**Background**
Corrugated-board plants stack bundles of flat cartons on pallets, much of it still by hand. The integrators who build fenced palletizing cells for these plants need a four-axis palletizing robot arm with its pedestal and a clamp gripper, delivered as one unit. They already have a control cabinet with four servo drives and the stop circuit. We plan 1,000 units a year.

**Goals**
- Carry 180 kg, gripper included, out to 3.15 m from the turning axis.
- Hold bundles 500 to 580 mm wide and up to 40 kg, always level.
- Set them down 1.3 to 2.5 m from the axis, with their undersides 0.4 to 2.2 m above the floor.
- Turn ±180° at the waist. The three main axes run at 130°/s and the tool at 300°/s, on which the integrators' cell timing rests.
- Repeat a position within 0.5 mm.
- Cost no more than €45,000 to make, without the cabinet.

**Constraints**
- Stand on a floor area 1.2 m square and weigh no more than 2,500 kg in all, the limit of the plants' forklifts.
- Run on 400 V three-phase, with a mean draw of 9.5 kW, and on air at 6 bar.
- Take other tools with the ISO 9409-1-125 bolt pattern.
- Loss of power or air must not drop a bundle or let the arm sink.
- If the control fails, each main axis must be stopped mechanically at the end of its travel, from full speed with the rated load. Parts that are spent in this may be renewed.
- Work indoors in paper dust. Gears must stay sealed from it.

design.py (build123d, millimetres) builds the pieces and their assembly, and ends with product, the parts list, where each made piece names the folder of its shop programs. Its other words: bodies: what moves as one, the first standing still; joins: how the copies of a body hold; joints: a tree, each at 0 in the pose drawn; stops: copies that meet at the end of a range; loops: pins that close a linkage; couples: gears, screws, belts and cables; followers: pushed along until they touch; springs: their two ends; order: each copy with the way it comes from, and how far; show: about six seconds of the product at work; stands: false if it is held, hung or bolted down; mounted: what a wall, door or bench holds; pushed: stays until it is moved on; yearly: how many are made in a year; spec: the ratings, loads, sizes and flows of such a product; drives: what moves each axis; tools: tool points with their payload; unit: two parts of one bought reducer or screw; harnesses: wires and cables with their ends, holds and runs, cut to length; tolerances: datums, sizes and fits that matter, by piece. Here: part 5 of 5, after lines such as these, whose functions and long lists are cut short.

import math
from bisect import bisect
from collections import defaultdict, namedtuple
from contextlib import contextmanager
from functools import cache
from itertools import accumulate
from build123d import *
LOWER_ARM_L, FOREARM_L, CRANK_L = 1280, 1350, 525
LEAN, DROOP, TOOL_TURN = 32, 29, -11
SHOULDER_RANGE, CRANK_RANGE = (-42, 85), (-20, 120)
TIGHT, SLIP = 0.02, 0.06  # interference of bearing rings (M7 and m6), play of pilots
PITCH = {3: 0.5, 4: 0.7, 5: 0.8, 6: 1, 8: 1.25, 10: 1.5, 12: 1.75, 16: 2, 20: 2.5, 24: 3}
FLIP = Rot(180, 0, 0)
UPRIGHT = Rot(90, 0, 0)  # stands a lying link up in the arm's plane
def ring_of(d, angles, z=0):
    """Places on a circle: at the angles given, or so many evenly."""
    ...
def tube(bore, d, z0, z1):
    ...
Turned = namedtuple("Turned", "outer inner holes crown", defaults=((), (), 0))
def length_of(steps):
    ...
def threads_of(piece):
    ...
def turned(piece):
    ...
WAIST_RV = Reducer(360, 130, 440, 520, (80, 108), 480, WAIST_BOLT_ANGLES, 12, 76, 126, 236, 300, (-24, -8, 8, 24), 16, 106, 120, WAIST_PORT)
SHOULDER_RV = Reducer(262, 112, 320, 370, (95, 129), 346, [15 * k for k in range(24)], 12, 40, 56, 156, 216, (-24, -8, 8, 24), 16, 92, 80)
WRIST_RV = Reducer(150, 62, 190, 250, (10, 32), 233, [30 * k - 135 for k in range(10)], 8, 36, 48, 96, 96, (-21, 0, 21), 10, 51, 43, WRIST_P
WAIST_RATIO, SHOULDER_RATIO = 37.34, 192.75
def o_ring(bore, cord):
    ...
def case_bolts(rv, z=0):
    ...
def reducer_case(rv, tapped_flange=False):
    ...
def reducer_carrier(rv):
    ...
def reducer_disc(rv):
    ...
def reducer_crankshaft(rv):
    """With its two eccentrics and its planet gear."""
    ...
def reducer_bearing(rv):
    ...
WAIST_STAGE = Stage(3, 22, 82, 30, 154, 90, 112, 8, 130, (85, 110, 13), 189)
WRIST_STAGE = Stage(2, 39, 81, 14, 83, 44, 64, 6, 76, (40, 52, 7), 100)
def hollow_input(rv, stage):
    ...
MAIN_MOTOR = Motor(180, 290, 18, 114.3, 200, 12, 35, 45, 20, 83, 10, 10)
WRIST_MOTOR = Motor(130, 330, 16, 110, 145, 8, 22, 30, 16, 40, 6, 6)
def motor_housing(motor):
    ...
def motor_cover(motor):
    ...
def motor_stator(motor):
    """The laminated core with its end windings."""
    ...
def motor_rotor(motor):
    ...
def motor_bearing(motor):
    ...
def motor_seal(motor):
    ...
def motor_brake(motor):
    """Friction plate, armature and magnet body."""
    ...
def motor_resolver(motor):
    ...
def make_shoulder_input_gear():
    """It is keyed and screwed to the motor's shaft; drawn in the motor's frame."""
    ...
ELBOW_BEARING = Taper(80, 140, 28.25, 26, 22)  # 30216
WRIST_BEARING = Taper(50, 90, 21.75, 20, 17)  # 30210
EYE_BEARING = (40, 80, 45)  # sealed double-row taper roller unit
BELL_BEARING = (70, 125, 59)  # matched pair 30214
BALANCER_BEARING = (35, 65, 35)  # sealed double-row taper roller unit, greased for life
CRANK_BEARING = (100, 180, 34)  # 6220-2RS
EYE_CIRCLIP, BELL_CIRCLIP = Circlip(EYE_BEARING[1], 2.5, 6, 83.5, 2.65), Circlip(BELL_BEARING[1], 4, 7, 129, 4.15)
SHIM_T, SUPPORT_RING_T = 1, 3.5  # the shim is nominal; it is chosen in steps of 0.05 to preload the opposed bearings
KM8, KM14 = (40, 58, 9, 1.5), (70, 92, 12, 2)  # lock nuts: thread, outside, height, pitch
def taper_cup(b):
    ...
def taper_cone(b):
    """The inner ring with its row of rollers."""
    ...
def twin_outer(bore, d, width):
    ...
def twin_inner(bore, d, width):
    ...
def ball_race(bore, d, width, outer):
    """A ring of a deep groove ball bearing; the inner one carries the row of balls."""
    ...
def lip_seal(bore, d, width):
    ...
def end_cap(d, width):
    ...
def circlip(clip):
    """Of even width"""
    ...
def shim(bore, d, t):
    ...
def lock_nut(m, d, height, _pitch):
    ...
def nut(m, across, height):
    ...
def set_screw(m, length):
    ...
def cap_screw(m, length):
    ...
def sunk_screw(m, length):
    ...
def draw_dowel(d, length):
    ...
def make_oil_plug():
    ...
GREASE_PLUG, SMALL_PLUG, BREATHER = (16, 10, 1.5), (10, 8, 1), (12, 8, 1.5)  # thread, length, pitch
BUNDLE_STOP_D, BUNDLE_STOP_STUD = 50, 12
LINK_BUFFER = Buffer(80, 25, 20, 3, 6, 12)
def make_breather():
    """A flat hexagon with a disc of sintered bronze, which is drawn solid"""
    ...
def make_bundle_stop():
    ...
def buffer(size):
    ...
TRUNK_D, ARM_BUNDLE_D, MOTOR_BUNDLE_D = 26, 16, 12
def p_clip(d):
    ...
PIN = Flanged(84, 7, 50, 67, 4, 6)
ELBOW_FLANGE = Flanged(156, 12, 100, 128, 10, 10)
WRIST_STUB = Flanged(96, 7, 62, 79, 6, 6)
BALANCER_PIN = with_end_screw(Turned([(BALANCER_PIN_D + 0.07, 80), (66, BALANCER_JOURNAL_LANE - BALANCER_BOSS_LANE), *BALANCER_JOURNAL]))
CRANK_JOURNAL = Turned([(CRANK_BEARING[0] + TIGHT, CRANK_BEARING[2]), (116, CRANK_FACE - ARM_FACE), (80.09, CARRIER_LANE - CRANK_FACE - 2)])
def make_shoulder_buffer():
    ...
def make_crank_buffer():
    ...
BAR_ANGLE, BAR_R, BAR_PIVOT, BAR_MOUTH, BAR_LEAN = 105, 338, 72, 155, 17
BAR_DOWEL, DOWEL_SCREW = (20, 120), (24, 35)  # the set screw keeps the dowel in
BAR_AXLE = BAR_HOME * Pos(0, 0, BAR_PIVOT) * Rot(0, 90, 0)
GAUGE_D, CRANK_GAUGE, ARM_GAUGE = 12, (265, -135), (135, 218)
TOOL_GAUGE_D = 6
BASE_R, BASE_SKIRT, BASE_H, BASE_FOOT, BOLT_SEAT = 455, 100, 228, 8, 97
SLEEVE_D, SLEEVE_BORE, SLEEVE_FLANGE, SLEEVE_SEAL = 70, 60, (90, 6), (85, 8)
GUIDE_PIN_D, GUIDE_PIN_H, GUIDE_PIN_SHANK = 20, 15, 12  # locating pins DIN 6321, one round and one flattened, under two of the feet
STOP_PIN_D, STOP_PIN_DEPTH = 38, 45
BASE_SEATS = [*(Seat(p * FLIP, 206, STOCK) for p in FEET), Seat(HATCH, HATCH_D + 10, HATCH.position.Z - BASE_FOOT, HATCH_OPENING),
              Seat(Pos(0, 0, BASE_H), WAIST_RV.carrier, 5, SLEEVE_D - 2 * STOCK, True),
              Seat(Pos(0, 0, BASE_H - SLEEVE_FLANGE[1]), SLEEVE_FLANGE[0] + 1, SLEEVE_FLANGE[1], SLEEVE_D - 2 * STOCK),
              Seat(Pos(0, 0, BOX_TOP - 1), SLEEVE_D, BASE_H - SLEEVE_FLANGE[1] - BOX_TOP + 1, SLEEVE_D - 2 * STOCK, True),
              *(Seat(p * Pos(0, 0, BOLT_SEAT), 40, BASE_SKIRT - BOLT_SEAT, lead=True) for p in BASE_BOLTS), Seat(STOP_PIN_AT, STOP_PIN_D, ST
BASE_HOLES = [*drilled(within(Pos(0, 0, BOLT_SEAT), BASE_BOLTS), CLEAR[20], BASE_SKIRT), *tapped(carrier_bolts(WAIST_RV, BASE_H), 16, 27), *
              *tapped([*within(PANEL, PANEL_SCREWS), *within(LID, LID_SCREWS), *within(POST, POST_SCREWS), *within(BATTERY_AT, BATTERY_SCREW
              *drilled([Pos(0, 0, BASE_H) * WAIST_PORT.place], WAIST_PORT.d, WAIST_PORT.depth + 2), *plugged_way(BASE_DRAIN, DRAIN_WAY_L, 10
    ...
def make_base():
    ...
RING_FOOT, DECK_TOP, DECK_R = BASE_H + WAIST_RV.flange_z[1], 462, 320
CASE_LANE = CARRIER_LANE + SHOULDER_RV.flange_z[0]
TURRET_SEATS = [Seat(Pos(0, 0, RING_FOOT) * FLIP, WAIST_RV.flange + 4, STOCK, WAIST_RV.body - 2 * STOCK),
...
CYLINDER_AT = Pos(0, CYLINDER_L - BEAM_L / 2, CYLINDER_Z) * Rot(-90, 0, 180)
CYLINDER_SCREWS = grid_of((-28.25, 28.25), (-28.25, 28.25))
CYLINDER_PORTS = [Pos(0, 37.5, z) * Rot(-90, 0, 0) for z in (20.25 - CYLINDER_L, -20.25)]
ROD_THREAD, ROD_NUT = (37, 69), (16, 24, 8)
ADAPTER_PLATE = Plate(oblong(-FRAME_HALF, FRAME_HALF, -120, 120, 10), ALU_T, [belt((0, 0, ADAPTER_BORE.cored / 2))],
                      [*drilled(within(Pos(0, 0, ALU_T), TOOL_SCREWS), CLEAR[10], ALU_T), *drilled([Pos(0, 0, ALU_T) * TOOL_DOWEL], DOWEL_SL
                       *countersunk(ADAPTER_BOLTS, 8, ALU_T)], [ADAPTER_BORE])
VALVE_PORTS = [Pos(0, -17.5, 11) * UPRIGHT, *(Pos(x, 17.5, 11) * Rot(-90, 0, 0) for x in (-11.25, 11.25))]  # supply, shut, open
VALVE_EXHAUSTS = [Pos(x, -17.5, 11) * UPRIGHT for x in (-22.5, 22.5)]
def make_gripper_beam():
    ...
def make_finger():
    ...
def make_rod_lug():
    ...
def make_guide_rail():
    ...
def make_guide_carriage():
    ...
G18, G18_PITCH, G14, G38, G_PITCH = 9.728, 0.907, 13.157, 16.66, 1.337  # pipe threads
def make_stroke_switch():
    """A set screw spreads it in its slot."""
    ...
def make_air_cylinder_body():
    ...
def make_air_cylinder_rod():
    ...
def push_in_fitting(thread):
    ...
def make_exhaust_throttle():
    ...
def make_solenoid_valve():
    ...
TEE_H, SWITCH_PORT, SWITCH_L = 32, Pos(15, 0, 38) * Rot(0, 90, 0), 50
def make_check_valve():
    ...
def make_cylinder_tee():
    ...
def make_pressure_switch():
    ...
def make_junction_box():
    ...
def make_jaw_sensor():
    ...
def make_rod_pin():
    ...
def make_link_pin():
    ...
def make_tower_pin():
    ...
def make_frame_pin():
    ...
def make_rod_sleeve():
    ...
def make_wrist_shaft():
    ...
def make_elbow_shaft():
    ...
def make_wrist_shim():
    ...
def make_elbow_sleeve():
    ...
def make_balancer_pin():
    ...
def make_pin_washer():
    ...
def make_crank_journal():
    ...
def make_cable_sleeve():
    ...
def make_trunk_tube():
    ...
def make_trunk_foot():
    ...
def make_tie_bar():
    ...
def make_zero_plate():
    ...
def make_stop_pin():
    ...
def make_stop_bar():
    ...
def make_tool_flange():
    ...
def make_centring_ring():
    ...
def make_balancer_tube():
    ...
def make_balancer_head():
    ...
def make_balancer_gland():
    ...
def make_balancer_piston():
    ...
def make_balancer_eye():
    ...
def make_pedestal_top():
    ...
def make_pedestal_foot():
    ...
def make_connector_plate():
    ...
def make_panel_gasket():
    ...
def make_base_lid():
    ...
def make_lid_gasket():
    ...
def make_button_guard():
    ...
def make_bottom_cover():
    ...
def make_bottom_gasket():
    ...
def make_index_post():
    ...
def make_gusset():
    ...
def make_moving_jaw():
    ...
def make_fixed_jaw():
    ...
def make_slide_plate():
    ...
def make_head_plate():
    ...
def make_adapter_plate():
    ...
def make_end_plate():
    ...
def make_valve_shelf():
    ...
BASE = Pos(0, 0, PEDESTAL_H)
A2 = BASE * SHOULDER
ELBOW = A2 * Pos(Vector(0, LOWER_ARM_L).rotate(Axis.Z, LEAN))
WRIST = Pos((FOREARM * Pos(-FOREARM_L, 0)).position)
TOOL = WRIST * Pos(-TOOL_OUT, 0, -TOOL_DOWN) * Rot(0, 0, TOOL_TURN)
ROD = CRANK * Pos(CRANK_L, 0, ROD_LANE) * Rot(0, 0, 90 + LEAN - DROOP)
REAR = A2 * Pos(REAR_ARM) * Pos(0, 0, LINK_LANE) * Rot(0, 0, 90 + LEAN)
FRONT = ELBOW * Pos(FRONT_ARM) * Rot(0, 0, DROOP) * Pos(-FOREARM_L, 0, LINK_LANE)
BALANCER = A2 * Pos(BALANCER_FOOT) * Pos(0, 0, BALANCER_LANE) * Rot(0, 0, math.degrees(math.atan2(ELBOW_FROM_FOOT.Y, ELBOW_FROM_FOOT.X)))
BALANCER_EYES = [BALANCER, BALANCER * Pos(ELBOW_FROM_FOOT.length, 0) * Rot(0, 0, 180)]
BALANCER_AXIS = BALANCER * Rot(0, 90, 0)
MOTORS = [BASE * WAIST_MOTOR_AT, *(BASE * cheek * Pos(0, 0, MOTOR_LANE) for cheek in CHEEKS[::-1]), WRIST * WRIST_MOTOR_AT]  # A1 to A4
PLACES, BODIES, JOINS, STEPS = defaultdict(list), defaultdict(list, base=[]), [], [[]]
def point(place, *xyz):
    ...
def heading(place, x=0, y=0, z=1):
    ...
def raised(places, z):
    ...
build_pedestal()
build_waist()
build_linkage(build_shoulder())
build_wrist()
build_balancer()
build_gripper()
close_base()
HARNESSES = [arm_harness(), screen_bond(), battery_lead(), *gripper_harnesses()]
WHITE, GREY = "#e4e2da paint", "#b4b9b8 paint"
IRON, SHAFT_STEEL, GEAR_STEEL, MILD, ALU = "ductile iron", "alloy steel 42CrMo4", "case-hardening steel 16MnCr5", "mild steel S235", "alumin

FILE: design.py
MADE = [(IRON, WHITE, "Base, Turret, Gear cover, Lower arm, Crank, Forearm, Drive rod, Rear link, Front link, Bell crank, Wrist housing"),
        (SHAFT_STEEL, WHITE, "Rod pin, Link pin, Tower pin, Frame pin, Wrist shaft, Elbow shaft"), ("steel DC01", "steel", "Wrist shim"),
        (SHAFT_STEEL, "blackened steel", "Rod sleeve, Elbow sleeve, Balancer pin, Crank journal, Tool flange, Stop pin, Stop bar"),
        (GEAR_STEEL, "steel", "Waist pinion, Waist gear, Wrist pinion, Wrist gear"),
        ("structural steel S355", WHITE, "Balancer tube"), ("structural steel S355", "blackened steel", "Cable sleeve, Centring ring"),
        ("steel C45", WHITE, "Balancer head, Balancer gland, Balancer eye, Pin washer"), ("cast iron", "cast iron", "Balancer piston"),
        ("hardened shaft steel", "chrome", "Piston rod"), ("spring steel", "blackened steel", ", ".join(SPRINGS)),
        (MILD, GREY, "Pedestal top, Pedestal leg, Pedestal rail, Pedestal brace, Pedestal foot"), (MILD, WHITE, "Connector plate, Base lid, Button guard, Bottom cover, Zero plate"),
        (MILD, "zinc steel", "Index post"), (MILD, "black paint", "Trunk foot, Trunk tube, Tie bar"), ("rubber NBR", "black rubber", "Panel gasket, Lid gasket, Bottom gasket"),
        ("FR4", "green plastic", "Measuring board, Brake board"),
        (ALU, "anodised aluminium", "Moving jaw, Fixed jaw, Gusset, Slide plate, Head plate, Rod lug"),
        (ALU, "#5b6063 paint", "Adapter plate, End plate, Valve shelf"), (ALU, "#34383a paint", "Finger"), ("aluminium 6063-T6", "#5b6063 paint", "Gripper beam"),
        ("aluminium 6063-T6", "aluminium", "Shoulder buffer, Crank buffer")]


def thread(place, d, depth, pitch=0, male=False):
    return {"male": male, "d": d, "pitch": pitch or PITCH[d], "from": point(place), "to": point(place, 0, 0, -depth)}


def sold(name, material, finish, grams, threads=()):
    return {"bought": name, "material": material, "finish": finish, "grams": grams, **({"threads": list(threads)} if threads else {})}


def sold_reducer(kind, name, grams, case_threads=(), input_threads=()):
    finishes = (WHITE if kind != "Wrist" else "blackened steel", "steel", "ground steel", "ground steel", "steel", "steel")
    threads = (case_threads, (), (), (), (), input_threads)
    return {f"{kind} reducer {part}": sold(name, "alloy steel", *rest) for part, *rest in zip(("case", "carrier", "main bearing", "disc", "crankshaft", "input"), finishes, grams, threads)}


def sold_motor(kind, motor, name, grams):
    parts = {"housing": ("aluminium", WHITE), "cover": ("aluminium", WHITE), "stator": ("electrical steel and copper", "copper"), "rotor": ("steel", "steel"),
             "brake": ("steel", "blackened steel"), "resolver": ("steel and copper", "brass"), "bearing": ("bearing steel 100Cr6", "ground steel"), "seal": ("rubber FKM", "black rubber")}
    end = [thread(Pos(0, 0, -motor.reach) * FLIP, motor.end_m, 3 * motor.end_m)]
    return {f"{kind} motor {part}": sold(name, *look, g, end if part == "rotor" else ()) for (part, look), g in zip(parts.items(), grams)}


def sold_bearing(kind, name, *grams):
    return {f"{kind} bearing {ring} ring": sold(name, "bearing steel 100Cr6", "ground steel", g) for ring, g in zip(("outer", "inner"), grams)}


def gear_threads(stage):
    return [thread(p, stage.m, 2 * stage.m) for p in ring_of(stage.circle, 6, stage.seat)]


UNION, GUIDE = "rotary union with slip ring, 1 air passage 8 mm, 5 circuits 24 V 2 A, sunk M12 sockets at both ends", "profile rail and carriage 25, standard, 480 long, 26.5 kN"
BATTERY = "battery holder 1 x D in a box with gasket and screwed lid, IP65, with lead"
CYLINDER = "ISO air cylinder 63 x 200, magnetic piston, 1870 N at 6 bar"
PIECES = {
    **{name: {"folder": name.lower().replace(" ", "_"), "material": material, "finish": finish} for material, finish, names in MADE for name in names.split(", ")},
    **{name: {"bought": ("ISO4762 " if name.startswith("Screw") else "ISO10642 ") + name.split("crew ")[1].split()[0], "finish": "blackened steel" if "M20" in name else "zinc steel"} for name in PLACES if "crew M" in name},
    **sold_reducer("Waist", "hollow cycloidal reducer RV-C size 500, 37.34:1, 4900 N m, 12250 at start and stop, with main bearings for 34300 N m of tilt, and seal", (43000, 57000, 3600, 17500, 2500, 4500),
                   [thread(p, WAIST_RV.case_m, WAIST_RV.flange_z[1] - WAIST_RV.flange_z[0]) for p in case_bolts(WAIST_RV, WAIST_RV.flange_z[1])], gear_threads(WAIST_STAGE)),
    **sold_reducer("Shoulder", "cycloidal reducer RV-N size 500, 192.75:1, 4900 N m, 12250 at start and stop, with main bearings and seal", (19000, 21000, 1900, 4500, 1200, 1200)),
    **sold_reducer("Wrist", "hollow cycloidal reducer RV-C size 100, 36.75:1, 980 N m, 2450 at start and stop, 40 rpm without pause, with main bearings and seal", (8500, 6000, 280, 1480, 320, 520), (), gear_threads(WRIST_STAGE)),
    **sold_motor("Main", MAIN_MOTOR, "AC servo motor 180, 400 V 6 kW, 38 N m at 1500 rpm, peaks of 95 N m to 2500 rpm and 55 at 4200, 4500 rpm at most, with shaft seal, resolver, thermistor and brake 60 N m", (6500, 1400, 10000, 9000, 3200, 300, 250, 20)),
    **sold_motor("Wrist", WRIST_MOTOR, "AC servo motor 130, 400 V 2.4 kW, 11.5 N m at 2000 rpm, peaks of 34 N m, 4500 rpm at most, with shaft seal, resolver, thermistor and brake 16 N m", (2600, 600, 5000, 5500, 1800, 200, 150, 15)),
    **sold_bearing("Elbow", "taper roller bearing 30216, 80 x 140 x 28.25", 530, 1070),
    **sold_bearing("Wrist", "taper roller bearing 30210, 50 x 90 x 21.75", 180, 360),
    **sold_bearing("Eye", "sealed double-row taper roller bearing 40 x 80 x 45", 420, 560),
    **sold_bearing("Bell", "sealed double-row taper roller bearing 70 x 125 x 59", 1150, 1750),
    **sold_bearing("Balancer", "sealed double-row taper roller bearing 35 x 65 x 35", 230, 290),
    **sold_bearing("Crank", "deep groove ball bearing 6220-2RS C3, 100 x 180 x 34", 1450, 1750),
    **sold_bearing("Waist gear", "deep groove ball bearing 61817 C3, 85 x 110 x 13", 140, 130),
    **sold_bearing("Wrist gear", "deep groove ball bearing 61808 C3, 40 x 52 x 7", 18, 16),
    "Elbow seal": sold("rotary shaft seal 100 x 140 x 12, type A, nbr", "rubber", "black rubber", 140),
    "Wrist seal": sold("rotary shaft seal 62 x 90 x 10, type A, nbr", "rubber", "black rubber", 60),
    "Sleeve seal": sold("rotary shaft seal 70 x 85 x 8, type A, nbr", "rubber", "black rubber", 35),
    "Union seal": sold("rotary shaft seal 30 x 47 x 7, type A, nbr", "rubber", "black rubber", 15),
    "Rod wiper": sold("lip seal 60 x 110 x 12, nbr", "rubber", "black rubber", 110),
    **{name: {"bought": "ORING " + name.split()[1], "material": "rubber NBR"} for name in PLACES if name.startswith("O-ring")},
    **{f"{kind} circlip": sold(f"bore circlip DIN 472 {c.bore} x {c.t}, groove {c.groove} x {c.slot}", "spring steel", "blackened steel", g) for kind, c, g in (("Eye", EYE_CIRCLIP, 24), ("Bell", BELL_CIRCLIP, 80))},
    "Elbow shim": sold("shim ring DIN 988, 80 x 100 x 1", "steel", "steel", 22), "Support ring": sold("support ring DIN 988, 80 x 100 x 3.5", "spring steel", "ground steel", 76),
    "Rod nut": {"bought": "ISO4035 M16x1.5"}, "Nut M20": {"bought": "ISO4032 M20", "finish": "blackened steel"}, "Stem set screw": {"bought": "ISO4026 M8x12"},
    "Eye cap": sold("end cap VK 80 x 10, rubber-covered steel", "steel", WHITE, 55),
    "Bell cap": sold("end cap VK 125 x 12, rubber-covered steel", "steel", WHITE, 130),
    **{f"Lock nut {name}": sold(f"self-locking bearing nut {name}, M{m}x{pitch}", "steel", "steel", g, [thread(Pos(0, 0, h), m, h, pitch)]) for name, (m, _, h, pitch), g in (("KM8", KM8, 85), ("KM14", KM14, 240))},
    **{name: sold(f"shaft end washer GB/T 891, {d} mm", "steel", "steel", g) for name, d, g in (("Waist pinion washer", 50, 110), ("Wrist pinion washer", 32, 28))},
    "Guide band": sold("piston guide band ISO 10766, 200 x 195 x 9.7, bronze-filled PTFE", "PTFE", "#6b5238 plastic", 45),
    "Breather": sold("flat breather filter M12x1.5, sintered bronze, 40 um", "brass", "brass", 14, [thread(Location(), *BREATHER, True)]),
    "Rod bush": sold("wrapped composite bush 60 x 65 x 30", "bronze and PTFE on steel", "bronze", 110),
    "Eye stud": {"bought": "ROD M20x60"}, "Washer M20": {"bought": "ISO7089 M20", "finish": "blackened steel"}, "Dowel": {"bought": "ISO2338 10x20"},
    **{name: sold(f"{kind}screw plug M20x1.5 with seal, DIN 908", "steel", finish, 70, [thread(Location(), 20, 14, 1.5, True)])
       for name, kind, finish in (("Oil plug", "", WHITE), ("Drain plug", "magnetic ", "blackened steel"), ("Blanking plug", "", WHITE), ("Gauge socket plug", "", "blackened steel"))},
    "Link buffer": sold("polyurethane rubber stop buffer {0.length} x {0.width} x {0.height}, 95 Shore A, on a steel plate, for two M{0.m}".format(LINK_BUFFER), "polyurethane on steel", "black rubber", 85),
    "Grease plug": sold("taper screw plug M16x1.5, DIN 906", "steel", WHITE, 12, [thread(Location(), *GREASE_PLUG, True)]),
    "Waist drain plug": sold("magnetic taper screw plug M16x1.5, DIN 906", "steel", "blackened steel", 13, [thread(Location(), *GREASE_PLUG, True)]),
    "Wrist drain plug": sold("magnetic taper screw plug M10x1, DIN 906", "steel", "blackened steel", 4, [thread(Location(), *SMALL_PLUG, True)]),
    "Stop bar dowel": sold("hardened dowel pin with draw thread, 20 m6 x 120, ISO 8735", "bearing steel 100Cr6", "ground steel", 285), "Dowel set screw": {"bought": "ISO4026 M24x35"},
    "Bundle stop": sold("rubber stop buffer 50 x 50, stud M10", "rubber", "black rubber", 160, [thread(Location(), 10, BUNDLE_STOP_STUD, male=True)]),
    **{f"P-clip {d}": sold(f"rubber-lined cable clamp DIN 3016, {d} x 15, for M6", "zinc steel", "black rubber", d) for d in (TRUNK_D, ARM_BUNDLE_D, MOTOR_BUNDLE_D)},
    "Trunk gland": sold("split cable gland M63x1.5 with multi-hole rubber insert, IP54", "polyamide", "black plastic", 110, [thread(Location(), GLAND_THREAD[0], GLAND_THREAD[1] - 2, GLAND_THREAD[2], True)]),
    "Sleeve bush": sold("push-in edge protection bush for a tube of 60 bore, with rounded mouth", "polyamide", "black plastic", 30),
    **{f"{kind} locating pin": sold(f"locating pin DIN 6321 form {form}, 20 g6 x 15, shank 12 n6", "hardened tool steel", "ground steel", g) for kind, form, g in (("Round", "B", 45), ("Flattened", "C", 36))},
    "Rotary union housing": sold(UNION, "aluminium", "anodised aluminium", 320), "Rotary union stem": sold(UNION, "stainless steel", "ground steel", 800),
    "Guide rail": sold(GUIDE, "bearing steel", "ground steel", 1540),
    "Guide carriage": sold(GUIDE, "bearing steel", "ground steel", 510, [thread(raised(p, GUIDE_H), 6, 8) for p in CARRIAGE_HOLES]),
    "Air cylinder body": sold(CYLINDER, "aluminium", "anodised aluminium", 1980, [thread(raised(p, -CYLINDER_L) * FLIP, 8, 16) for p in CYLINDER_SCREWS] + [thread(p, G38, 10, G_PITCH) for p in CYLINDER_PORTS]),
    "Air cylinder rod": sold(CYLINDER, "chromed steel C45", "chrome", 920, [thread(Pos(0, 0, 69), 16, 32, 1.5, True)]),
    "Solenoid valve": sold("pneumatic solenoid valve 5/2, spring return, G1/4, 24 V DC 3 W, plug with diode", "aluminium", "#5b6063 paint", 200,
                           [thread(p, G14, 10, G_PITCH) for p in VALVE_PORTS] + [thread(p, G18, 10, G18_PITCH) for p in VALVE_EXHAUSTS]),
    "Exhaust throttle": sold("exhaust throttle with silencer, G1/8", "brass", "brass", 15, [thread(Location(), G18, 7, G18_PITCH, True)]),
    "Valve fitting": sold("push-in fitting G1/4, 8 mm tube", "brass", "nickel", 22, [thread(Location(), G14, 7, G_PITCH, True)]),
    "Cylinder tee": sold("swivelling push-in run tee G3/8, 8 mm tube", "brass", "nickel", 35, [thread(Location(), G38, 7, G_PITCH, True)]),
    "Check valve": sold("swivelling pilot-operated check valve G3/8, 10 bar, 8 mm push-in inlet and pilot, gauge port G1/8, manual vent", "aluminium", "#5b6063 paint", 110,
                        [thread(Location(), G38, 7, G_PITCH, True), thread(SWITCH_PORT, G18, 9, G18_PITCH)]),
    "Pressure switch": sold("pressure switch G1/8, set to 4.5 bar, 24 V PNP, with lead", "stainless steel", "#5b6063 paint", 70, [thread(Location(), G18, 7, G18_PITCH, True)]),
    "Stroke switch": sold("cylinder reed switch for a T-slot, normally closed, 30 V 0.1 A, with clamp screw and lead", "polyamide", "black plastic", 12),
    "Junction box": sold("sensor and valve junction box, five M12 sockets wired to terminals, 24 V", "aluminium", "#5b6063 paint", 400),
    "Jaw sensor": sold("photoelectric distance switch M18, 24 V PNP, with lead", "brass", "nickel", 70, [thread(Location(), 18, 35, 1, True)]),
    "Power socket": sold("heavy-duty bulkhead socket 16 B, modular: 12 poles 690 V 40 A, 8 poles 500 V 16 A, two earth terminals", "aluminium", "grey paint", 260),
    **{name: sold(what, "brass", "nickel", 25, [thread(Location(), 16, 10, 1.5, True)]) for name, what in (
        ("Measuring socket", "panel socket M12, 8 poles, M16x1.5 mounting, 30 V 2 A"), ("User socket", "panel socket M12, 5 poles, M16x1.5 mounting, 60 V 4 A"),
        ("Air inlet", "push-in bulkhead union, 8 mm tube, M16x1.5"))},
    "Battery box": sold(BATTERY, "polycarbonate", "#b4b9b8 plastic", 85, [thread(p, 4, 8) for p in BATTERY_LID_SCREWS]), "Battery lid": sold(BATTERY, "polycarbonate", "#b4b9b8 plastic", 20),
    "Backup cell": sold("lithium manganese cell CR34615, size D, 3 V 12 Ah, not rechargeable, with PTC", "steel", "nickel", 125),
    "Button boot": sold("snap-in sealing boot with plunger for a 6 mm push button, hole 10, panel 5, silicone rubber", "silicone", "black rubber", 1),
    "Earth stud": sold("earth stud M6 with hexagon collar, toothed washer and nut", "brass", "brass", 12, [thread(Location(), 6, 6, male=True)]),
    "Standoff": sold("male-female hexagon standoff M3 x 8 + 4, 5.5 across flats, brass", "brass", "brass", 2, [thread(Location(), 3, 4, male=True), thread(Pos(0, 0, STANDOFF_L), 3, 6)]),
}
for name, piece in (("Balancer tube", BALANCER_TUBE), ("Balancer head", BALANCER_HEAD), ("Balancer gland", BALANCER_GLAND)):
    PIECES[name]["threads"] = threads_of(piece)


def hinge(name, on, moves, place, span=None, now=0, **more):
    return {"name": name, "type": "hinge", "on": on, "moves": moves, "at": point(place), "axis": heading(place), **({"range": [span[0] - now, span[1] - now]} if span else {}), **more}


def loop(first, second, place):
    return {"between": [first, second], "at": point(place), "axis": heading(place)}


# Zones of position, by diameter, for the bores that need not lie as true as the seats of reducers and motors. At a link's eye or pin,
# 0.3 tilts the flange by 0.02 degrees; what the zeroing holes are off is measured once, and stored; a lip seal bears 0.1 off centre.
LINK_ZONES = {PIN.body: 0.3, EYE_BEARING[1] - TIGHT: 0.3}
ZERO_ZONES = {GAUGE_D: 0.3, TOOL_GAUGE_D: 0.3, STOP_PIN_D: 0.3}
SEAL_ZONES = {SLEEVE_SEAL[0]: 0.2, UNION_SEAL[1]: 0.2}
GUIDE_ZONE = 0.2  # the flattened locating pin takes up the error in their distance
PIVOT_ZONES = {WRIST_BEARING.d - TIGHT: 0.2, WRIST_STUB.body: 0.1}  # they set lengths that are calibrated; the fixtures' plugs keep each pair in line
ZONES = LINK_ZONES | ZERO_ZONES | SEAL_ZONES | PIVOT_ZONES | {GUIDE_PIN_D: GUIDE_ZONE}


def close_bores(seats, holes=(), datums=(), position=0.03, zones=ZONES):
    """Bearing seats and spigots are drawn to the middle of their tolerance. datums: the seats whose floor is A, and whose bore is B."""
    size = lambda s: "JS7" if s.island or round(s.d + TIGHT, 2) % 1 == 0 else "H7"
    features = [{"at": point(s.place, 0, 0, max(s.depth / 2, s.depth - 10)), "d": s.island or s.d, "size": size(s), "position": zones.get(s.d, position)} for s in seats if s.fit or s.island]
    for h in (h for h in holes if h.ream):
        down, zone = (5, 0.05) if h.depth < 5 * h.d else (h.depth - 8, 0.3)  # a deep hole is gauged at its far end
        features.append({"at": point(h.place, 0, 0, -down), "d": h.d, "size": "H7", "position": zones.get(h.d, zone)})
    marks = [point(s.place, 0, r, z) for s, r, z in zip(datums, (datums[1].d / 2 + 8, datums[1].d / 2), (0, datums[1].depth / 2))] if datums else []
    return {"features": features, **({"datums": marks} if marks else {})}


def pressed_step(piece, k):
    """A turned step that is pressed into an H7 bore, drawn to the middle of its tolerance."""
    d, length = piece.outer[k]
    return {"features": [{"at": [d / 2, 0, length_of(piece.outer[:k]) + length / 2], "d": d, "size": "js7"}]}


TOOL_FLANGE_FITS = [*close_bores([], TOOL_FLANGE.holes)["features"], {"at": [0, 0, 4], "d": TOOL_RECESS[0], "size": "H7"}, {"at": [-TOOL_FLANGE_D / 2, 0, 4], "d": TOOL_FLANGE_D, "size": "h8"}]


def copies(name, shape):
    return [place * shape for place in PLACES[name]]


if __name__ == "__main__":
    assembly = Compound(children=[
        *copies("Pedestal top", make_pedestal_top()),  # Pedestal top
        *copies("Pedestal leg", make_pedestal_leg()),  # Pedestal leg
        *copies("Pedestal rail", make_pedestal_rail()),  # Pedestal rail
        *copies("Pedestal brace", make_pedestal_brace()),  # Pedestal brace
        *copies("Pedestal foot", make_pedestal_foot()),  # Pedestal foot
        *copies("Base", make_base()),  # Base
        *copies("P-clip 26", p_clip(TRUNK_D)),  # P-clip 26
        *copies("Earth stud", make_earth_stud()),  # Earth stud
        *copies("Drain plug", make_oil_plug()),  # Drain plug
        *copies("Washer M20", tube(21, 37, 0, 3)),  # Washer M20
        *copies("Nut M20", nut(20, 30, 18)),  # Nut M20
        *copies("Round locating pin", locating_pin()),  # Round locating pin
        *copies("Flattened locating pin", locating_pin(flattened=True)),  # Flattened locating pin
        *copies("Sleeve bush", make_sleeve_bush()),  # Sleeve bush
        *copies("Stop pin", make_stop_pin()),  # Stop pin
        *copies("Stop bar", make_stop_bar()),  # Stop bar
        *copies("Stop bar dowel", draw_dowel(*BAR_DOWEL)),  # Stop bar dowel
        *copies("Dowel set screw", set_screw(*DOWEL_SCREW)),  # Dowel set screw
        *copies("Waist drain plug", set_screw(*GREASE_PLUG[:2])),  # Waist drain plug
        *copies("Battery box", make_battery_box()),  # Battery box
        *copies("Battery lid", make_battery_lid()),  # Battery lid
        *copies("Backup cell", make_backup_cell()),  # Backup cell
        *copies("Index post", make_index_post()),  # Index post
        *copies("Cable sleeve", make_cable_sleeve()),  # Cable sleeve
        *copies("Waist reducer input", hollow_input(WAIST_RV, WAIST_STAGE)),  # Waist reducer input
        *copies("Waist reducer case", reducer_case(WAIST_RV, tapped_flange=True)),  # Waist reducer case
        *copies("Waist reducer main bearing", reducer_bearing(WAIST_RV)),  # Waist reducer main bearing
        *copies("Waist reducer carrier", reducer_carrier(WAIST_RV)),  # Waist reducer carrier
        *copies("Waist reducer disc", reducer_disc(WAIST_RV)),  # Waist reducer disc
        *copies("Waist reducer crankshaft", reducer_crankshaft(WAIST_RV)),  # Waist reducer crankshaft
        *copies("O-ring 435x3", o_ring(435, 3)),  # O-ring 435x3
        *copies("O-ring 342x3", o_ring(342, 3)),  # O-ring 342x3
        *copies("Waist gear", make_waist_gear()),  # Waist gear
        *copies("Turret", make_turret()),  # Turret
        *copies("Waist gear bearing outer ring", ball_race(*WAIST_STAGE.bearing, outer=True)),  # Waist gear bearing outer ring
        *copies("Waist gear bearing inner ring", ball_race(*WAIST_STAGE.bearing, outer=False)),  # Waist gear bearing inner ring
        *copies("Sleeve seal", lip_seal(SLEEVE_D, *SLEEVE_SEAL)),  # Sleeve seal
        *copies("Oil plug", make_oil_plug()),  # Oil plug
        *copies("Blanking plug", make_oil_plug()),  # Blanking plug
        *copies("Gauge socket plug", make_oil_plug()),  # Gauge socket plug
        *copies("Shoulder buffer", make_shoulder_buffer()),  # Shoulder buffer
        *copies("Crank buffer", make_crank_buffer()),  # Crank buffer
        *copies("Link buffer", buffer(LINK_BUFFER)),  # Link buffer
        *copies("Zero plate", make_zero_plate()),  # Zero plate
        *copies("Trunk foot", make_trunk_foot()),  # Trunk foot
        *copies("Trunk tube", make_trunk_tube()),  # Trunk tube
        *copies("Tie bar", make_tie_bar()),  # Tie bar
        *copies("Trunk gland", make_trunk_gland()),  # Trunk gland
        *copies("P-clip 16", p_clip(ARM_BUNDLE_D)),  # P-clip 16
        *copies("Main motor housing", motor_housing(MAIN_MOTOR)),  # Main motor housing
        *copies("Main motor stator", motor_stator(MAIN_MOTOR)),  # Main motor stator
        *copies("Main motor brake", motor_brake(MAIN_MOTOR)),  # Main motor brake

        *copies("Main motor resolver", motor_resolver(MAIN_MOTOR)),  # Main motor resolver
        *copies("Main motor cover", motor_cover(MAIN_MOTOR)),  # Main motor cover
        *copies("Main motor bearing", motor_bearing(MAIN_MOTOR)),  # Main motor bearing
        *copies("Main motor seal", motor_seal(MAIN_MOTOR)),  # Main motor seal
        *copies("Main motor rotor", motor_rotor(MAIN_MOTOR)),  # Main motor rotor
        *copies("O-ring 114x2", o_ring(114, 2)),  # O-ring 114x2
        *copies("Waist pinion", make_waist_pinion()),  # Waist pinion
        *copies("Waist pinion washer", end_washer(50, 8, 10)),  # Waist pinion washer
        *copies("Lower arm", make_lower_arm()),  # Lower arm
        *copies("Elbow bearing outer ring", taper_cup(ELBOW_BEARING)),  # Elbow bearing outer ring
        *copies("Elbow bearing inner ring", taper_cone(ELBOW_BEARING)),  # Elbow bearing inner ring
        *copies("Elbow seal", lip_seal(ELBOW_FLANGE.body, ELBOW_BEARING.d, 12)),  # Elbow seal
        *copies("Crank bearing outer ring", ball_race(*CRANK_BEARING, outer=True)),  # Crank bearing outer ring
        *copies("Crank bearing inner ring", ball_race(*CRANK_BEARING, outer=False)),  # Crank bearing inner ring
        *copies("Crank", make_crank()),  # Crank
        *copies("Crank journal", make_crank_journal()),  # Crank journal
        *copies("Shoulder reducer case", reducer_case(SHOULDER_RV)),  # Shoulder reducer case
        *copies("Shoulder reducer main bearing", reducer_bearing(SHOULDER_RV)),  # Shoulder reducer main bearing
        *copies("Shoulder reducer carrier", reducer_carrier(SHOULDER_RV)),  # Shoulder reducer carrier
        *copies("Shoulder reducer disc", reducer_disc(SHOULDER_RV)),  # Shoulder reducer disc
        *copies("Shoulder reducer crankshaft", reducer_crankshaft(SHOULDER_RV)),  # Shoulder reducer crankshaft
        *copies("O-ring 315x3", o_ring(315, 3)),  # O-ring 315x3
        *copies("O-ring 244x3", o_ring(244, 3)),  # O-ring 244x3
        *copies("O-ring 372x3", o_ring(372, 3)),  # O-ring 372x3
        *copies("Gear cover", make_gear_cover()),  # Gear cover
        *copies("Shoulder reducer input", make_shoulder_input_gear()),  # Shoulder reducer input
        *copies("Forearm", make_forearm()),  # Forearm
        *copies("Wrist bearing outer ring", taper_cup(WRIST_BEARING)),  # Wrist bearing outer ring
        *copies("Wrist bearing inner ring", taper_cone(WRIST_BEARING)),  # Wrist bearing inner ring
        *copies("Wrist seal", lip_seal(WRIST_STUB.body, WRIST_BEARING.d, 10)),  # Wrist seal
        *copies("Elbow shaft", make_elbow_shaft()),  # Elbow shaft
        *copies("Elbow shim", shim(ELBOW_BEARING.bore, ELBOW_FLANGE.body, SHIM_T)),  # Elbow shim
        *copies("Support ring", shim(ELBOW_BEARING.bore, ELBOW_FLANGE.body, SUPPORT_RING_T)),  # Support ring
        *copies("Elbow sleeve", make_elbow_sleeve()),  # Elbow sleeve
        *copies("Grease plug", set_screw(*GREASE_PLUG[:2])),  # Grease plug
        *copies("Drive rod", make_drive_rod()),  # Drive rod
        *copies("Eye bearing outer ring", twin_outer(*EYE_BEARING)),  # Eye bearing outer ring
        *copies("Eye bearing inner ring", twin_inner(*EYE_BEARING)),  # Eye bearing inner ring
        *copies("Rod pin", make_rod_pin()),  # Rod pin
        *copies("Rod sleeve", make_rod_sleeve()),  # Rod sleeve
        *copies("Lock nut KM8", lock_nut(*KM8)),  # Lock nut KM8
        *copies("Bell crank", make_bell_crank()),  # Bell crank
        *copies("Bell bearing outer ring", twin_outer(*BELL_BEARING)),  # Bell bearing outer ring
        *copies("Bell bearing inner ring", twin_inner(*BELL_BEARING)),  # Bell bearing inner ring
        *copies("Bell circlip", circlip(BELL_CIRCLIP)),  # Bell circlip
        *copies("Lock nut KM14", lock_nut(*KM14)),  # Lock nut KM14
        *copies("Bell cap", end_cap(BELL_BEARING[1], 12)),  # Bell cap
        *copies("Rear link", make_rear_link()),  # Rear link
        *copies("Eye circlip", circlip(EYE_CIRCLIP)),  # Eye circlip
        *copies("Frame pin", make_frame_pin()),  # Frame pin
        *copies("Link pin", make_link_pin()),  # Link pin
        *copies("Eye cap", end_cap(EYE_BEARING[1], 10)),  # Eye cap
        *copies("Wrist housing", make_wrist_housing()),  # Wrist housing
        *copies("Wrist gear bearing outer ring", ball_race(*WRIST_STAGE.bearing, outer=True)),  # Wrist gear bearing outer ring
        *copies("Wrist gear bearing inner ring", ball_race(*WRIST_STAGE.bearing, outer=False)),  # Wrist gear bearing inner ring
        *copies("Wrist reducer input", hollow_input(WRIST_RV, WRIST_STAGE)),  # Wrist reducer input
        *copies("Wrist reducer case", reducer_case(WRIST_RV)),  # Wrist reducer case
        *copies("Wrist reducer main bearing", reducer_bearing(WRIST_RV)),  # Wrist reducer main bearing
        *copies("Wrist reducer carrier", reducer_carrier(WRIST_RV)),  # Wrist reducer carrier
        *copies("Wrist reducer disc", reducer_disc(WRIST_RV)),  # Wrist reducer disc
        *copies("Wrist reducer crankshaft", reducer_crankshaft(WRIST_RV)),  # Wrist reducer crankshaft
        *copies("O-ring 185x3", o_ring(185, 3)),  # O-ring 185x3
        *copies("O-ring 132x3", o_ring(132, 3)),  # O-ring 132x3
        *copies("Tool flange", make_tool_flange()),  # Tool flange
        *copies("Wrist gear", make_wrist_gear()),  # Wrist gear
        *copies("Union seal", lip_seal(*UNION_SEAL)),  # Union seal
        *copies("Rotary union housing", make_rotary_union_housing()),  # Rotary union housing
        *copies("Rotary union stem", make_rotary_union_stem()),  # Rotary union stem
        *copies("O-ring 27x2", o_ring(27, 2)),  # O-ring 27x2
        *copies("Stem set screw", set_screw(8, 12)),  # Stem set screw
        *copies("Wrist motor housing", motor_housing(WRIST_MOTOR)),  # Wrist motor housing
        *copies("Wrist motor stator", motor_stator(WRIST_MOTOR)),  # Wrist motor stator
        *copies("Wrist motor brake", motor_brake(WRIST_MOTOR)),  # Wrist motor brake
        *copies("Wrist motor resolver", motor_resolver(WRIST_MOTOR)),  # Wrist motor resolver
        *copies("Wrist motor cover", motor_cover(WRIST_MOTOR)),  # Wrist motor cover
        *copies("Wrist motor bearing", motor_bearing(WRIST_MOTOR)),  # Wrist motor bearing
        *copies("Wrist motor seal", motor_seal(WRIST_MOTOR)),  # Wrist motor seal
        *copies("Wrist motor rotor", motor_rotor(WRIST_MOTOR)),  # Wrist motor rotor
        *copies("O-ring 110x2", o_ring(110, 2)),  # O-ring 110x2
        *copies("Wrist pinion", make_wrist_pinion()),  # Wrist pinion
        *copies("Wrist pinion washer", end_washer(32, 5, 6)),  # Wrist pinion washer
        *copies("P-clip 12", p_clip(MOTOR_BUNDLE_D)),  # P-clip 12
        *copies("Wrist shaft", make_wrist_shaft()),  # Wrist shaft
        *copies("Wrist shim", make_wrist_shim()),  # Wrist shim
        *copies("Wrist drain plug", set_screw(*SMALL_PLUG[:2])),  # Wrist drain plug
        *copies("Front link", make_front_link()),  # Front link
        *copies("Tower pin", make_tower_pin()),  # Tower pin
        *copies("Balancer pin", make_balancer_pin()),  # Balancer pin
        *copies("Balancer gland", make_balancer_gland()),  # Balancer gland
        *copies("Rod bush", tube(PISTON_ROD_D + SLIP, BALANCER_GLAND.inner[1][0] + 2 * TIGHT, 0, ROD_BUSH_L)),  # Rod bush
        *copies("Rod wiper", lip_seal(PISTON_ROD_D, *BALANCER_GLAND.inner[0])),  # Rod wiper
        *copies("Balancer tube", make_balancer_tube()),  # Balancer tube
        *copies("Outer spring", make_outer_spring()),  # Outer spring
        *copies("Middle spring", make_middle_spring()),  # Middle spring
        *copies("Inner spring", make_inner_spring()),  # Inner spring
        *copies("Piston rod", make_piston_rod()),  # Piston rod
        *copies("Balancer piston", make_balancer_piston()),  # Balancer piston
        *copies("Eye stud", tube(0, 20, -60, 0)),  # Eye stud
        *copies("Balancer eye", make_balancer_eye()),  # Balancer eye
        *copies("Balancer bearing outer ring", twin_outer(*BALANCER_BEARING)),  # Balancer bearing outer ring
        *copies("Balancer bearing inner ring", twin_inner(*BALANCER_BEARING)),  # Balancer bearing inner ring
        *copies("Guide band", make_guide_band()),  # Guide band
        *copies("Breather", make_breather()),  # Breather
        *copies("Balancer head", make_balancer_head()),  # Balancer head
        *copies("Pin washer", make_pin_washer()),  # Pin washer
        *copies("Dowel", turned(Turned([(DOWEL_D + 0.01, 20)]))),  # Dowel
        *copies("Adapter plate", make_adapter_plate()),  # Adapter plate
        *copies("Centring ring", make_centring_ring()),  # Centring ring
        *copies("Gripper beam", make_gripper_beam()),  # Gripper beam
        *copies("Guide rail", make_guide_rail()),  # Guide rail
        *copies("Guide carriage", make_guide_carriage()),  # Guide carriage
        *copies("Valve shelf", make_valve_shelf()),  # Valve shelf
        *copies("Solenoid valve", make_solenoid_valve()),  # Solenoid valve
        *copies("Valve fitting", push_in_fitting(G14)),  # Valve fitting
        *copies("Exhaust throttle", make_exhaust_throttle()),  # Exhaust throttle
        *copies("Junction box", make_junction_box()),  # Junction box
        *copies("Air cylinder body", make_air_cylinder_body()),  # Air cylinder body
        *copies("Air cylinder rod", make_air_cylinder_rod()),  # Air cylinder rod
        *copies("Check valve", make_check_valve()),  # Check valve
        *copies("Pressure switch", make_pressure_switch()),  # Pressure switch
        *copies("Stroke switch", make_stroke_switch()),  # Stroke switch
        *copies("Cylinder tee", make_cylinder_tee()),  # Cylinder tee
        *copies("Rod nut", nut(*ROD_NUT)),  # Rod nut
        *copies("Rod lug", make_rod_lug()),  # Rod lug
        *copies("End plate", make_end_plate()),  # End plate
        *copies("Jaw sensor", make_jaw_sensor()),  # Jaw sensor
        *copies("Moving jaw", make_moving_jaw()),  # Moving jaw
        *copies("Gusset", make_gusset()),  # Gusset
        *copies("Slide plate", make_slide_plate()),  # Slide plate
        *copies("Fixed jaw", make_fixed_jaw()),  # Fixed jaw
        *copies("Head plate", make_head_plate()),  # Head plate
        *copies("Finger", make_finger()),  # Finger
        *copies("Bundle stop", make_bundle_stop()),  # Bundle stop
        *copies("Panel gasket", make_panel_gasket()),  # Panel gasket
        *copies("Connector plate", make_connector_plate()),  # Connector plate
        *copies("Power socket", make_power_socket()),  # Power socket
        *copies("Measuring socket", panel_fitting(15, 11, 10)),  # Measuring socket
        *copies("User socket", panel_fitting(15, 11, 10)),  # User socket
        *copies("Air inlet", panel_fitting(14, 8, 20)),  # Air inlet
        *copies("Lid gasket", make_lid_gasket()),  # Lid gasket
        *copies("Base lid", make_base_lid()),  # Base lid
        *copies("Button boot", make_button_boot()),  # Button boot
        *copies("Button guard", make_button_guard()),  # Button guard
        *copies("Bottom gasket", make_bottom_gasket()),  # Bottom gasket
        *copies("Bottom cover", make_bottom_cover()),  # Bottom cover
        *copies("Standoff", make_standoff()),  # Standoff
        *copies("Measuring board", make_measuring_board()),  # Measuring board
        *copies("Brake board", make_brake_board()),  # Brake board
        *copies("Screw M6x12 with thread lock", cap_screw(6, 12)),  # Screw M6x12 with thread lock
        *copies("Screw M20x150", cap_screw(20, 150)),  # Screw M20x150
        *copies("Screw M10x20 with thread lock", cap_screw(10, 20)),  # Screw M10x20 with thread lock
        *copies("Screw M6x20", cap_screw(6, 20)),  # Screw M6x20
        *copies("Screw M16x130", cap_screw(16, 130)),  # Screw M16x130
        *copies("Countersunk screw M8x45", sunk_screw(8, 45)),  # Countersunk screw M8x45
        *copies("Screw M12x120", cap_screw(12, 120)),  # Screw M12x120
        *copies("Screw M6x14", cap_screw(6, 14)),  # Screw M6x14
        *copies("Countersunk screw M10x30", sunk_screw(10, 30)),  # Countersunk screw M10x30
        *copies("Screw M12x35", cap_screw(12, 35)),  # Screw M12x35
        *copies("Screw M12x50", cap_screw(12, 50)),  # Screw M12x50
        *copies("Screw M16x120", cap_screw(16, 120)),  # Screw M16x120
        *copies("Screw M10x35", cap_screw(10, 35)),  # Screw M10x35
        *copies("Countersunk screw M6x16", sunk_screw(6, 16)),  # Countersunk screw M6x16
        *copies("Screw M10x65", cap_screw(10, 65)),  # Screw M10x65
        *copies("Countersunk screw M6x20", sunk_screw(6, 20)),  # Countersunk screw M6x20
        *copies("Screw M8x35", cap_screw(8, 35)),  # Screw M8x35
        *copies("Screw M8x25", cap_screw(8, 25)),  # Screw M8x25
        *copies("Screw M20x45 with thread lock", cap_screw(20, 45)),  # Screw M20x45 with thread lock
        *copies("Countersunk screw M8x30", sunk_screw(8, 30)),  # Countersunk screw M8x30
        *copies("Screw M6x25", cap_screw(6, 25)),  # Screw M6x25
        *copies("Screw M6x16", cap_screw(6, 16)),  # Screw M6x16
        *copies("Screw M4x30", cap_screw(4, 30)),  # Screw M4x30
        *copies("Screw M4x8", cap_screw(4, 8)),  # Screw M4x8
        *copies("Screw M10x25", cap_screw(10, 25)),  # Screw M10x25
        *copies("Screw M8x30", cap_screw(8, 30)),  # Screw M8x30
        *copies("Countersunk screw M8x35", sunk_screw(8, 35)),  # Countersunk screw M8x35
        *copies("Countersunk screw M6x25", sunk_screw(6, 25)),  # Countersunk screw M6x25
        *copies("Screw M3x6", cap_screw(3, 6)),  # Screw M3x6
    ])

product = {
    "name": "Four-axis palletizing robot arm with clamp gripper, on its pedestal",
    "yearly": 1000,
    "pieces": PIECES,
    "bodies": dict(BODIES),
    "joins": JOINS,
    "joints": [
        hinge("waist", "base", "turret", raised(BASE, RING_FOOT), (-180, 180)),
        # the controller also keeps the angle between crank and lower arm within 20 to 160 degrees, so not every pair of these two occurs
        hinge("shoulder", "turret", "lower arm", raised(A2, -CASE_LANE), SHOULDER_RANGE, LEAN, after={"crank": 22 - DROOP}),
        hinge("crank", "turret", "crank", raised(A2, CASE_LANE), CRANK_RANGE, DROOP, after={"shoulder": 50 - LEAN}),
        hinge("elbow", "lower arm", "forearm", ELBOW),
        hinge("wrist pivot", "forearm", "wrist", WRIST * UPRIGHT),
        hinge("tool", "wrist", "tool", WRIST * WRIST_OUTPUT, (-360, 360), TOOL_TURN),
        hinge("drive rod", "crank", "drive rod", ROD),
        hinge("rear link", "turret", "rear link", REAR),
        hinge("bell crank", "forearm", "bell crank", raised(ELBOW, BELL_PARTING)),
        hinge("front link", "wrist", "front link", FRONT),
        hinge("balancer foot", "turret", "balancer rod", BALANCER),
        # the shoulder's stops end this travel before the springs go solid
        {"name": "balancer", "type": "slide", "on": "balancer rod", "moves": "balancer can", "at": point(BALANCER, GLAND_AT, 0), "axis": heading(BALANCER_AXIS), "range": [PISTON_AT + PISTON_T - HEAD_AT, 240]},
        {"name": "jaw", "type": "slide", "on": "tool", "moves": "jaw", "at": point(TOOL * CYLINDER_AT), "axis": heading(TOOL * CYLINDER_AT), "range": [-JAW_SHUT, STROKE - JAW_SHUT]},
        hinge("stop bar", "base", "stop bar", BASE * BAR_AXLE, (-BAR_LEAN, BAR_LEAN), BAR_LEAN),
        hinge("waist gear", "turret", "waist gear", raised(BASE, BASE_H + WAIST_RV.length)),
        hinge("tool gear", "wrist", "tool gear", raised(WRIST * WRIST_OUTPUT, WRIST_RV.length)),
        *(hinge(f"{name} rotor", on, f"{name} rotor", at) for name, on, at in zip(("waist", "shoulder", "crank", "tool"), ("turret", "turret", "turret", "wrist"), MOTORS)),
    ],
    "stops": [{"joint": "stop bar", "at": at, "between": ["Stop bar-1", "Base-1"]} for at in (0, -2 * BAR_LEAN)],
    "followers": [{"joint": "stop bar", "between": ["Stop bar-1", "Turret-1"], "pushed": True}],
    "loops": [loop("drive rod", "forearm", ROD * Pos(LOWER_ARM_L, 0)), loop("rear link", "bell crank", REAR * Pos(LOWER_ARM_L, 0)),
              loop("front link", "bell crank", FRONT * Pos(FOREARM_L, 0)), loop("balancer can", "forearm", BALANCER_EYES[1])],
    "couples": [
        {"follows": "waist gear", "drive": "waist", "ratio": -WAIST_RATIO, "between": ["Waist reducer input-1", "Waist reducer carrier-1"], "unit": True},
        {"follows": "waist rotor", "drive": "waist gear", "ratio": -WAIST_STAGE.gear / WAIST_STAGE.pinion, "between": ["Waist pinion-1", "Waist gear-1"]},
        {"follows": "shoulder rotor", "drive": "shoulder", "ratio": -SHOULDER_RATIO, "between": ["Shoulder reducer input-1", "Shoulder reducer carrier-1"], "unit": True},
        {"follows": "crank rotor", "drive": "crank", "ratio": SHOULDER_RATIO, "between": ["Shoulder reducer input-2", "Shoulder reducer carrier-2"], "unit": True},
        {"follows": "tool gear", "drive": "tool", "ratio": 36.75, "between": ["Wrist reducer input-1", "Wrist reducer carrier-1"], "unit": True},
        {"follows": "tool rotor", "drive": "tool gear", "ratio": -WRIST_STAGE.gear / WRIST_STAGE.pinion, "between": ["Wrist pinion-1", "Wrist gear-1"]},
    ],
    "springs": [{"copy": f"{name}-1", "from": ["balancer can", point(BALANCER, SPRING_AT + s.step, 0)], "to": ["balancer rod", point(BALANCER, PISTON_AT - s.step, 0)]} for name, s in SPRINGS.items()],
    # With 180 kg on the flange the crank holds 4100 N m at most; the shoulder 8050 without the balancer, and 4200 with it.
    "drives": [
        *({"joint": joint, "by": [f"Main motor stator-{k}", f"Main motor rotor-{k}"], "rated": rated, "peak": peak, "speed": 130, "brake": True}
          for k, joint, rated, peak in ((1, "waist", 3100, 7800), (2, "shoulder", 4900, 12250), (3, "crank", 4900, 12250))),
        {"joint": "tool", "by": ["Wrist motor stator-1", "Wrist motor rotor-1"], "rated": 640, "peak": 1900, "speed": 300, "brake": True},
        {"joint": "jaw", "by": ["Air cylinder body-1", "Air cylinder rod-1"], "rated": 1680, "peak": 1870, "speed": 300},
    ],
    "tools": [{"on": "Tool flange-1", "at": point(TOOL), "payload_kg": 180}],  # the gripper is part of this
    "harnesses": HARNESSES,
    "tolerances": {"Base": close_bores(BASE_SEATS, BASE_HOLES, position=0.05), "Turret": close_bores(TURRET_SEATS, TURRET_HOLES, TURRET_SEATS[:2], 0.04), "Gear cover": close_bores(COVER_SEATS),
                   "Lower arm": close_bores(ARM_SEATS, ARM_HOLES, ARM_SEATS[3:5], 0.05), "Crank": close_bores(CRANK_SEATS, CRANK_HOLES, position=0.06), "Forearm": close_bores(FOREARM_SEATS, datums=FOREARM_SEATS[:2], position=0.13),
                   "Bell crank": close_bores(BELL_SEATS), "Wrist housing": close_bores(WRIST_SEATS, WRIST_HOLES, WRIST_SEATS[:2], 0.06),
                   "Drive rod": close_bores(bar_seats(DRIVE_ROD)), "Rear link": close_bores(bar_seats(REAR_LINK)), "Front link": close_bores(bar_seats(FRONT_LINK)), "Balancer eye": close_bores(EYE_BORES),
                   "Balancer pin": pressed_step(BALANCER_PIN, 0), "Crank journal": pressed_step(CRANK_JOURNAL, 2), "Cable sleeve": pressed_step(CABLE_SLEEVE, 0),
                   "Tool flange": {"features": TOOL_FLANGE_FITS}, "Adapter plate": close_bores(ADAPTER_PLATE.seats, ADAPTER_PLATE.holes), "Pedestal top": close_bores([], PEDESTAL_TOP.holes, zones={GUIDE_PIN_SHANK: GUIDE_ZONE})},
    "order": STEPS[0],
    "show": [{"move": {"jaw": -150}, "seconds": 0.5},
             {"move": {"shoulder": -22, "crank": -20}, "seconds": 0.8},
             {"move": {"waist": 95, "tool": -87}, "seconds": 1.8},
             {"move": {"shoulder": -8, "crank": 32}, "seconds": 0.9},
             {"move": {"jaw": 0}, "seconds": 0.5},
             {"move": {"shoulder": -22, "crank": -20}, "seconds": 0.9},
             {"move": {"waist": 0, "tool": 0}, "seconds": 1.8},
             {"move": {"shoulder": 0, "crank": 0}, "seconds": 0.8}],
    "stands": False,
    "mounted": [f"Pedestal foot-{k}" for k in range(1, 5)],  # by floor anchors, which belong to the site
    # the robot's 1650 kg, and an estimated 450 kg of braced pedestal and 50 kg of gripper
    "spec": {"grams": 2_150_000, "volts": 400, "watts": 9500},
}
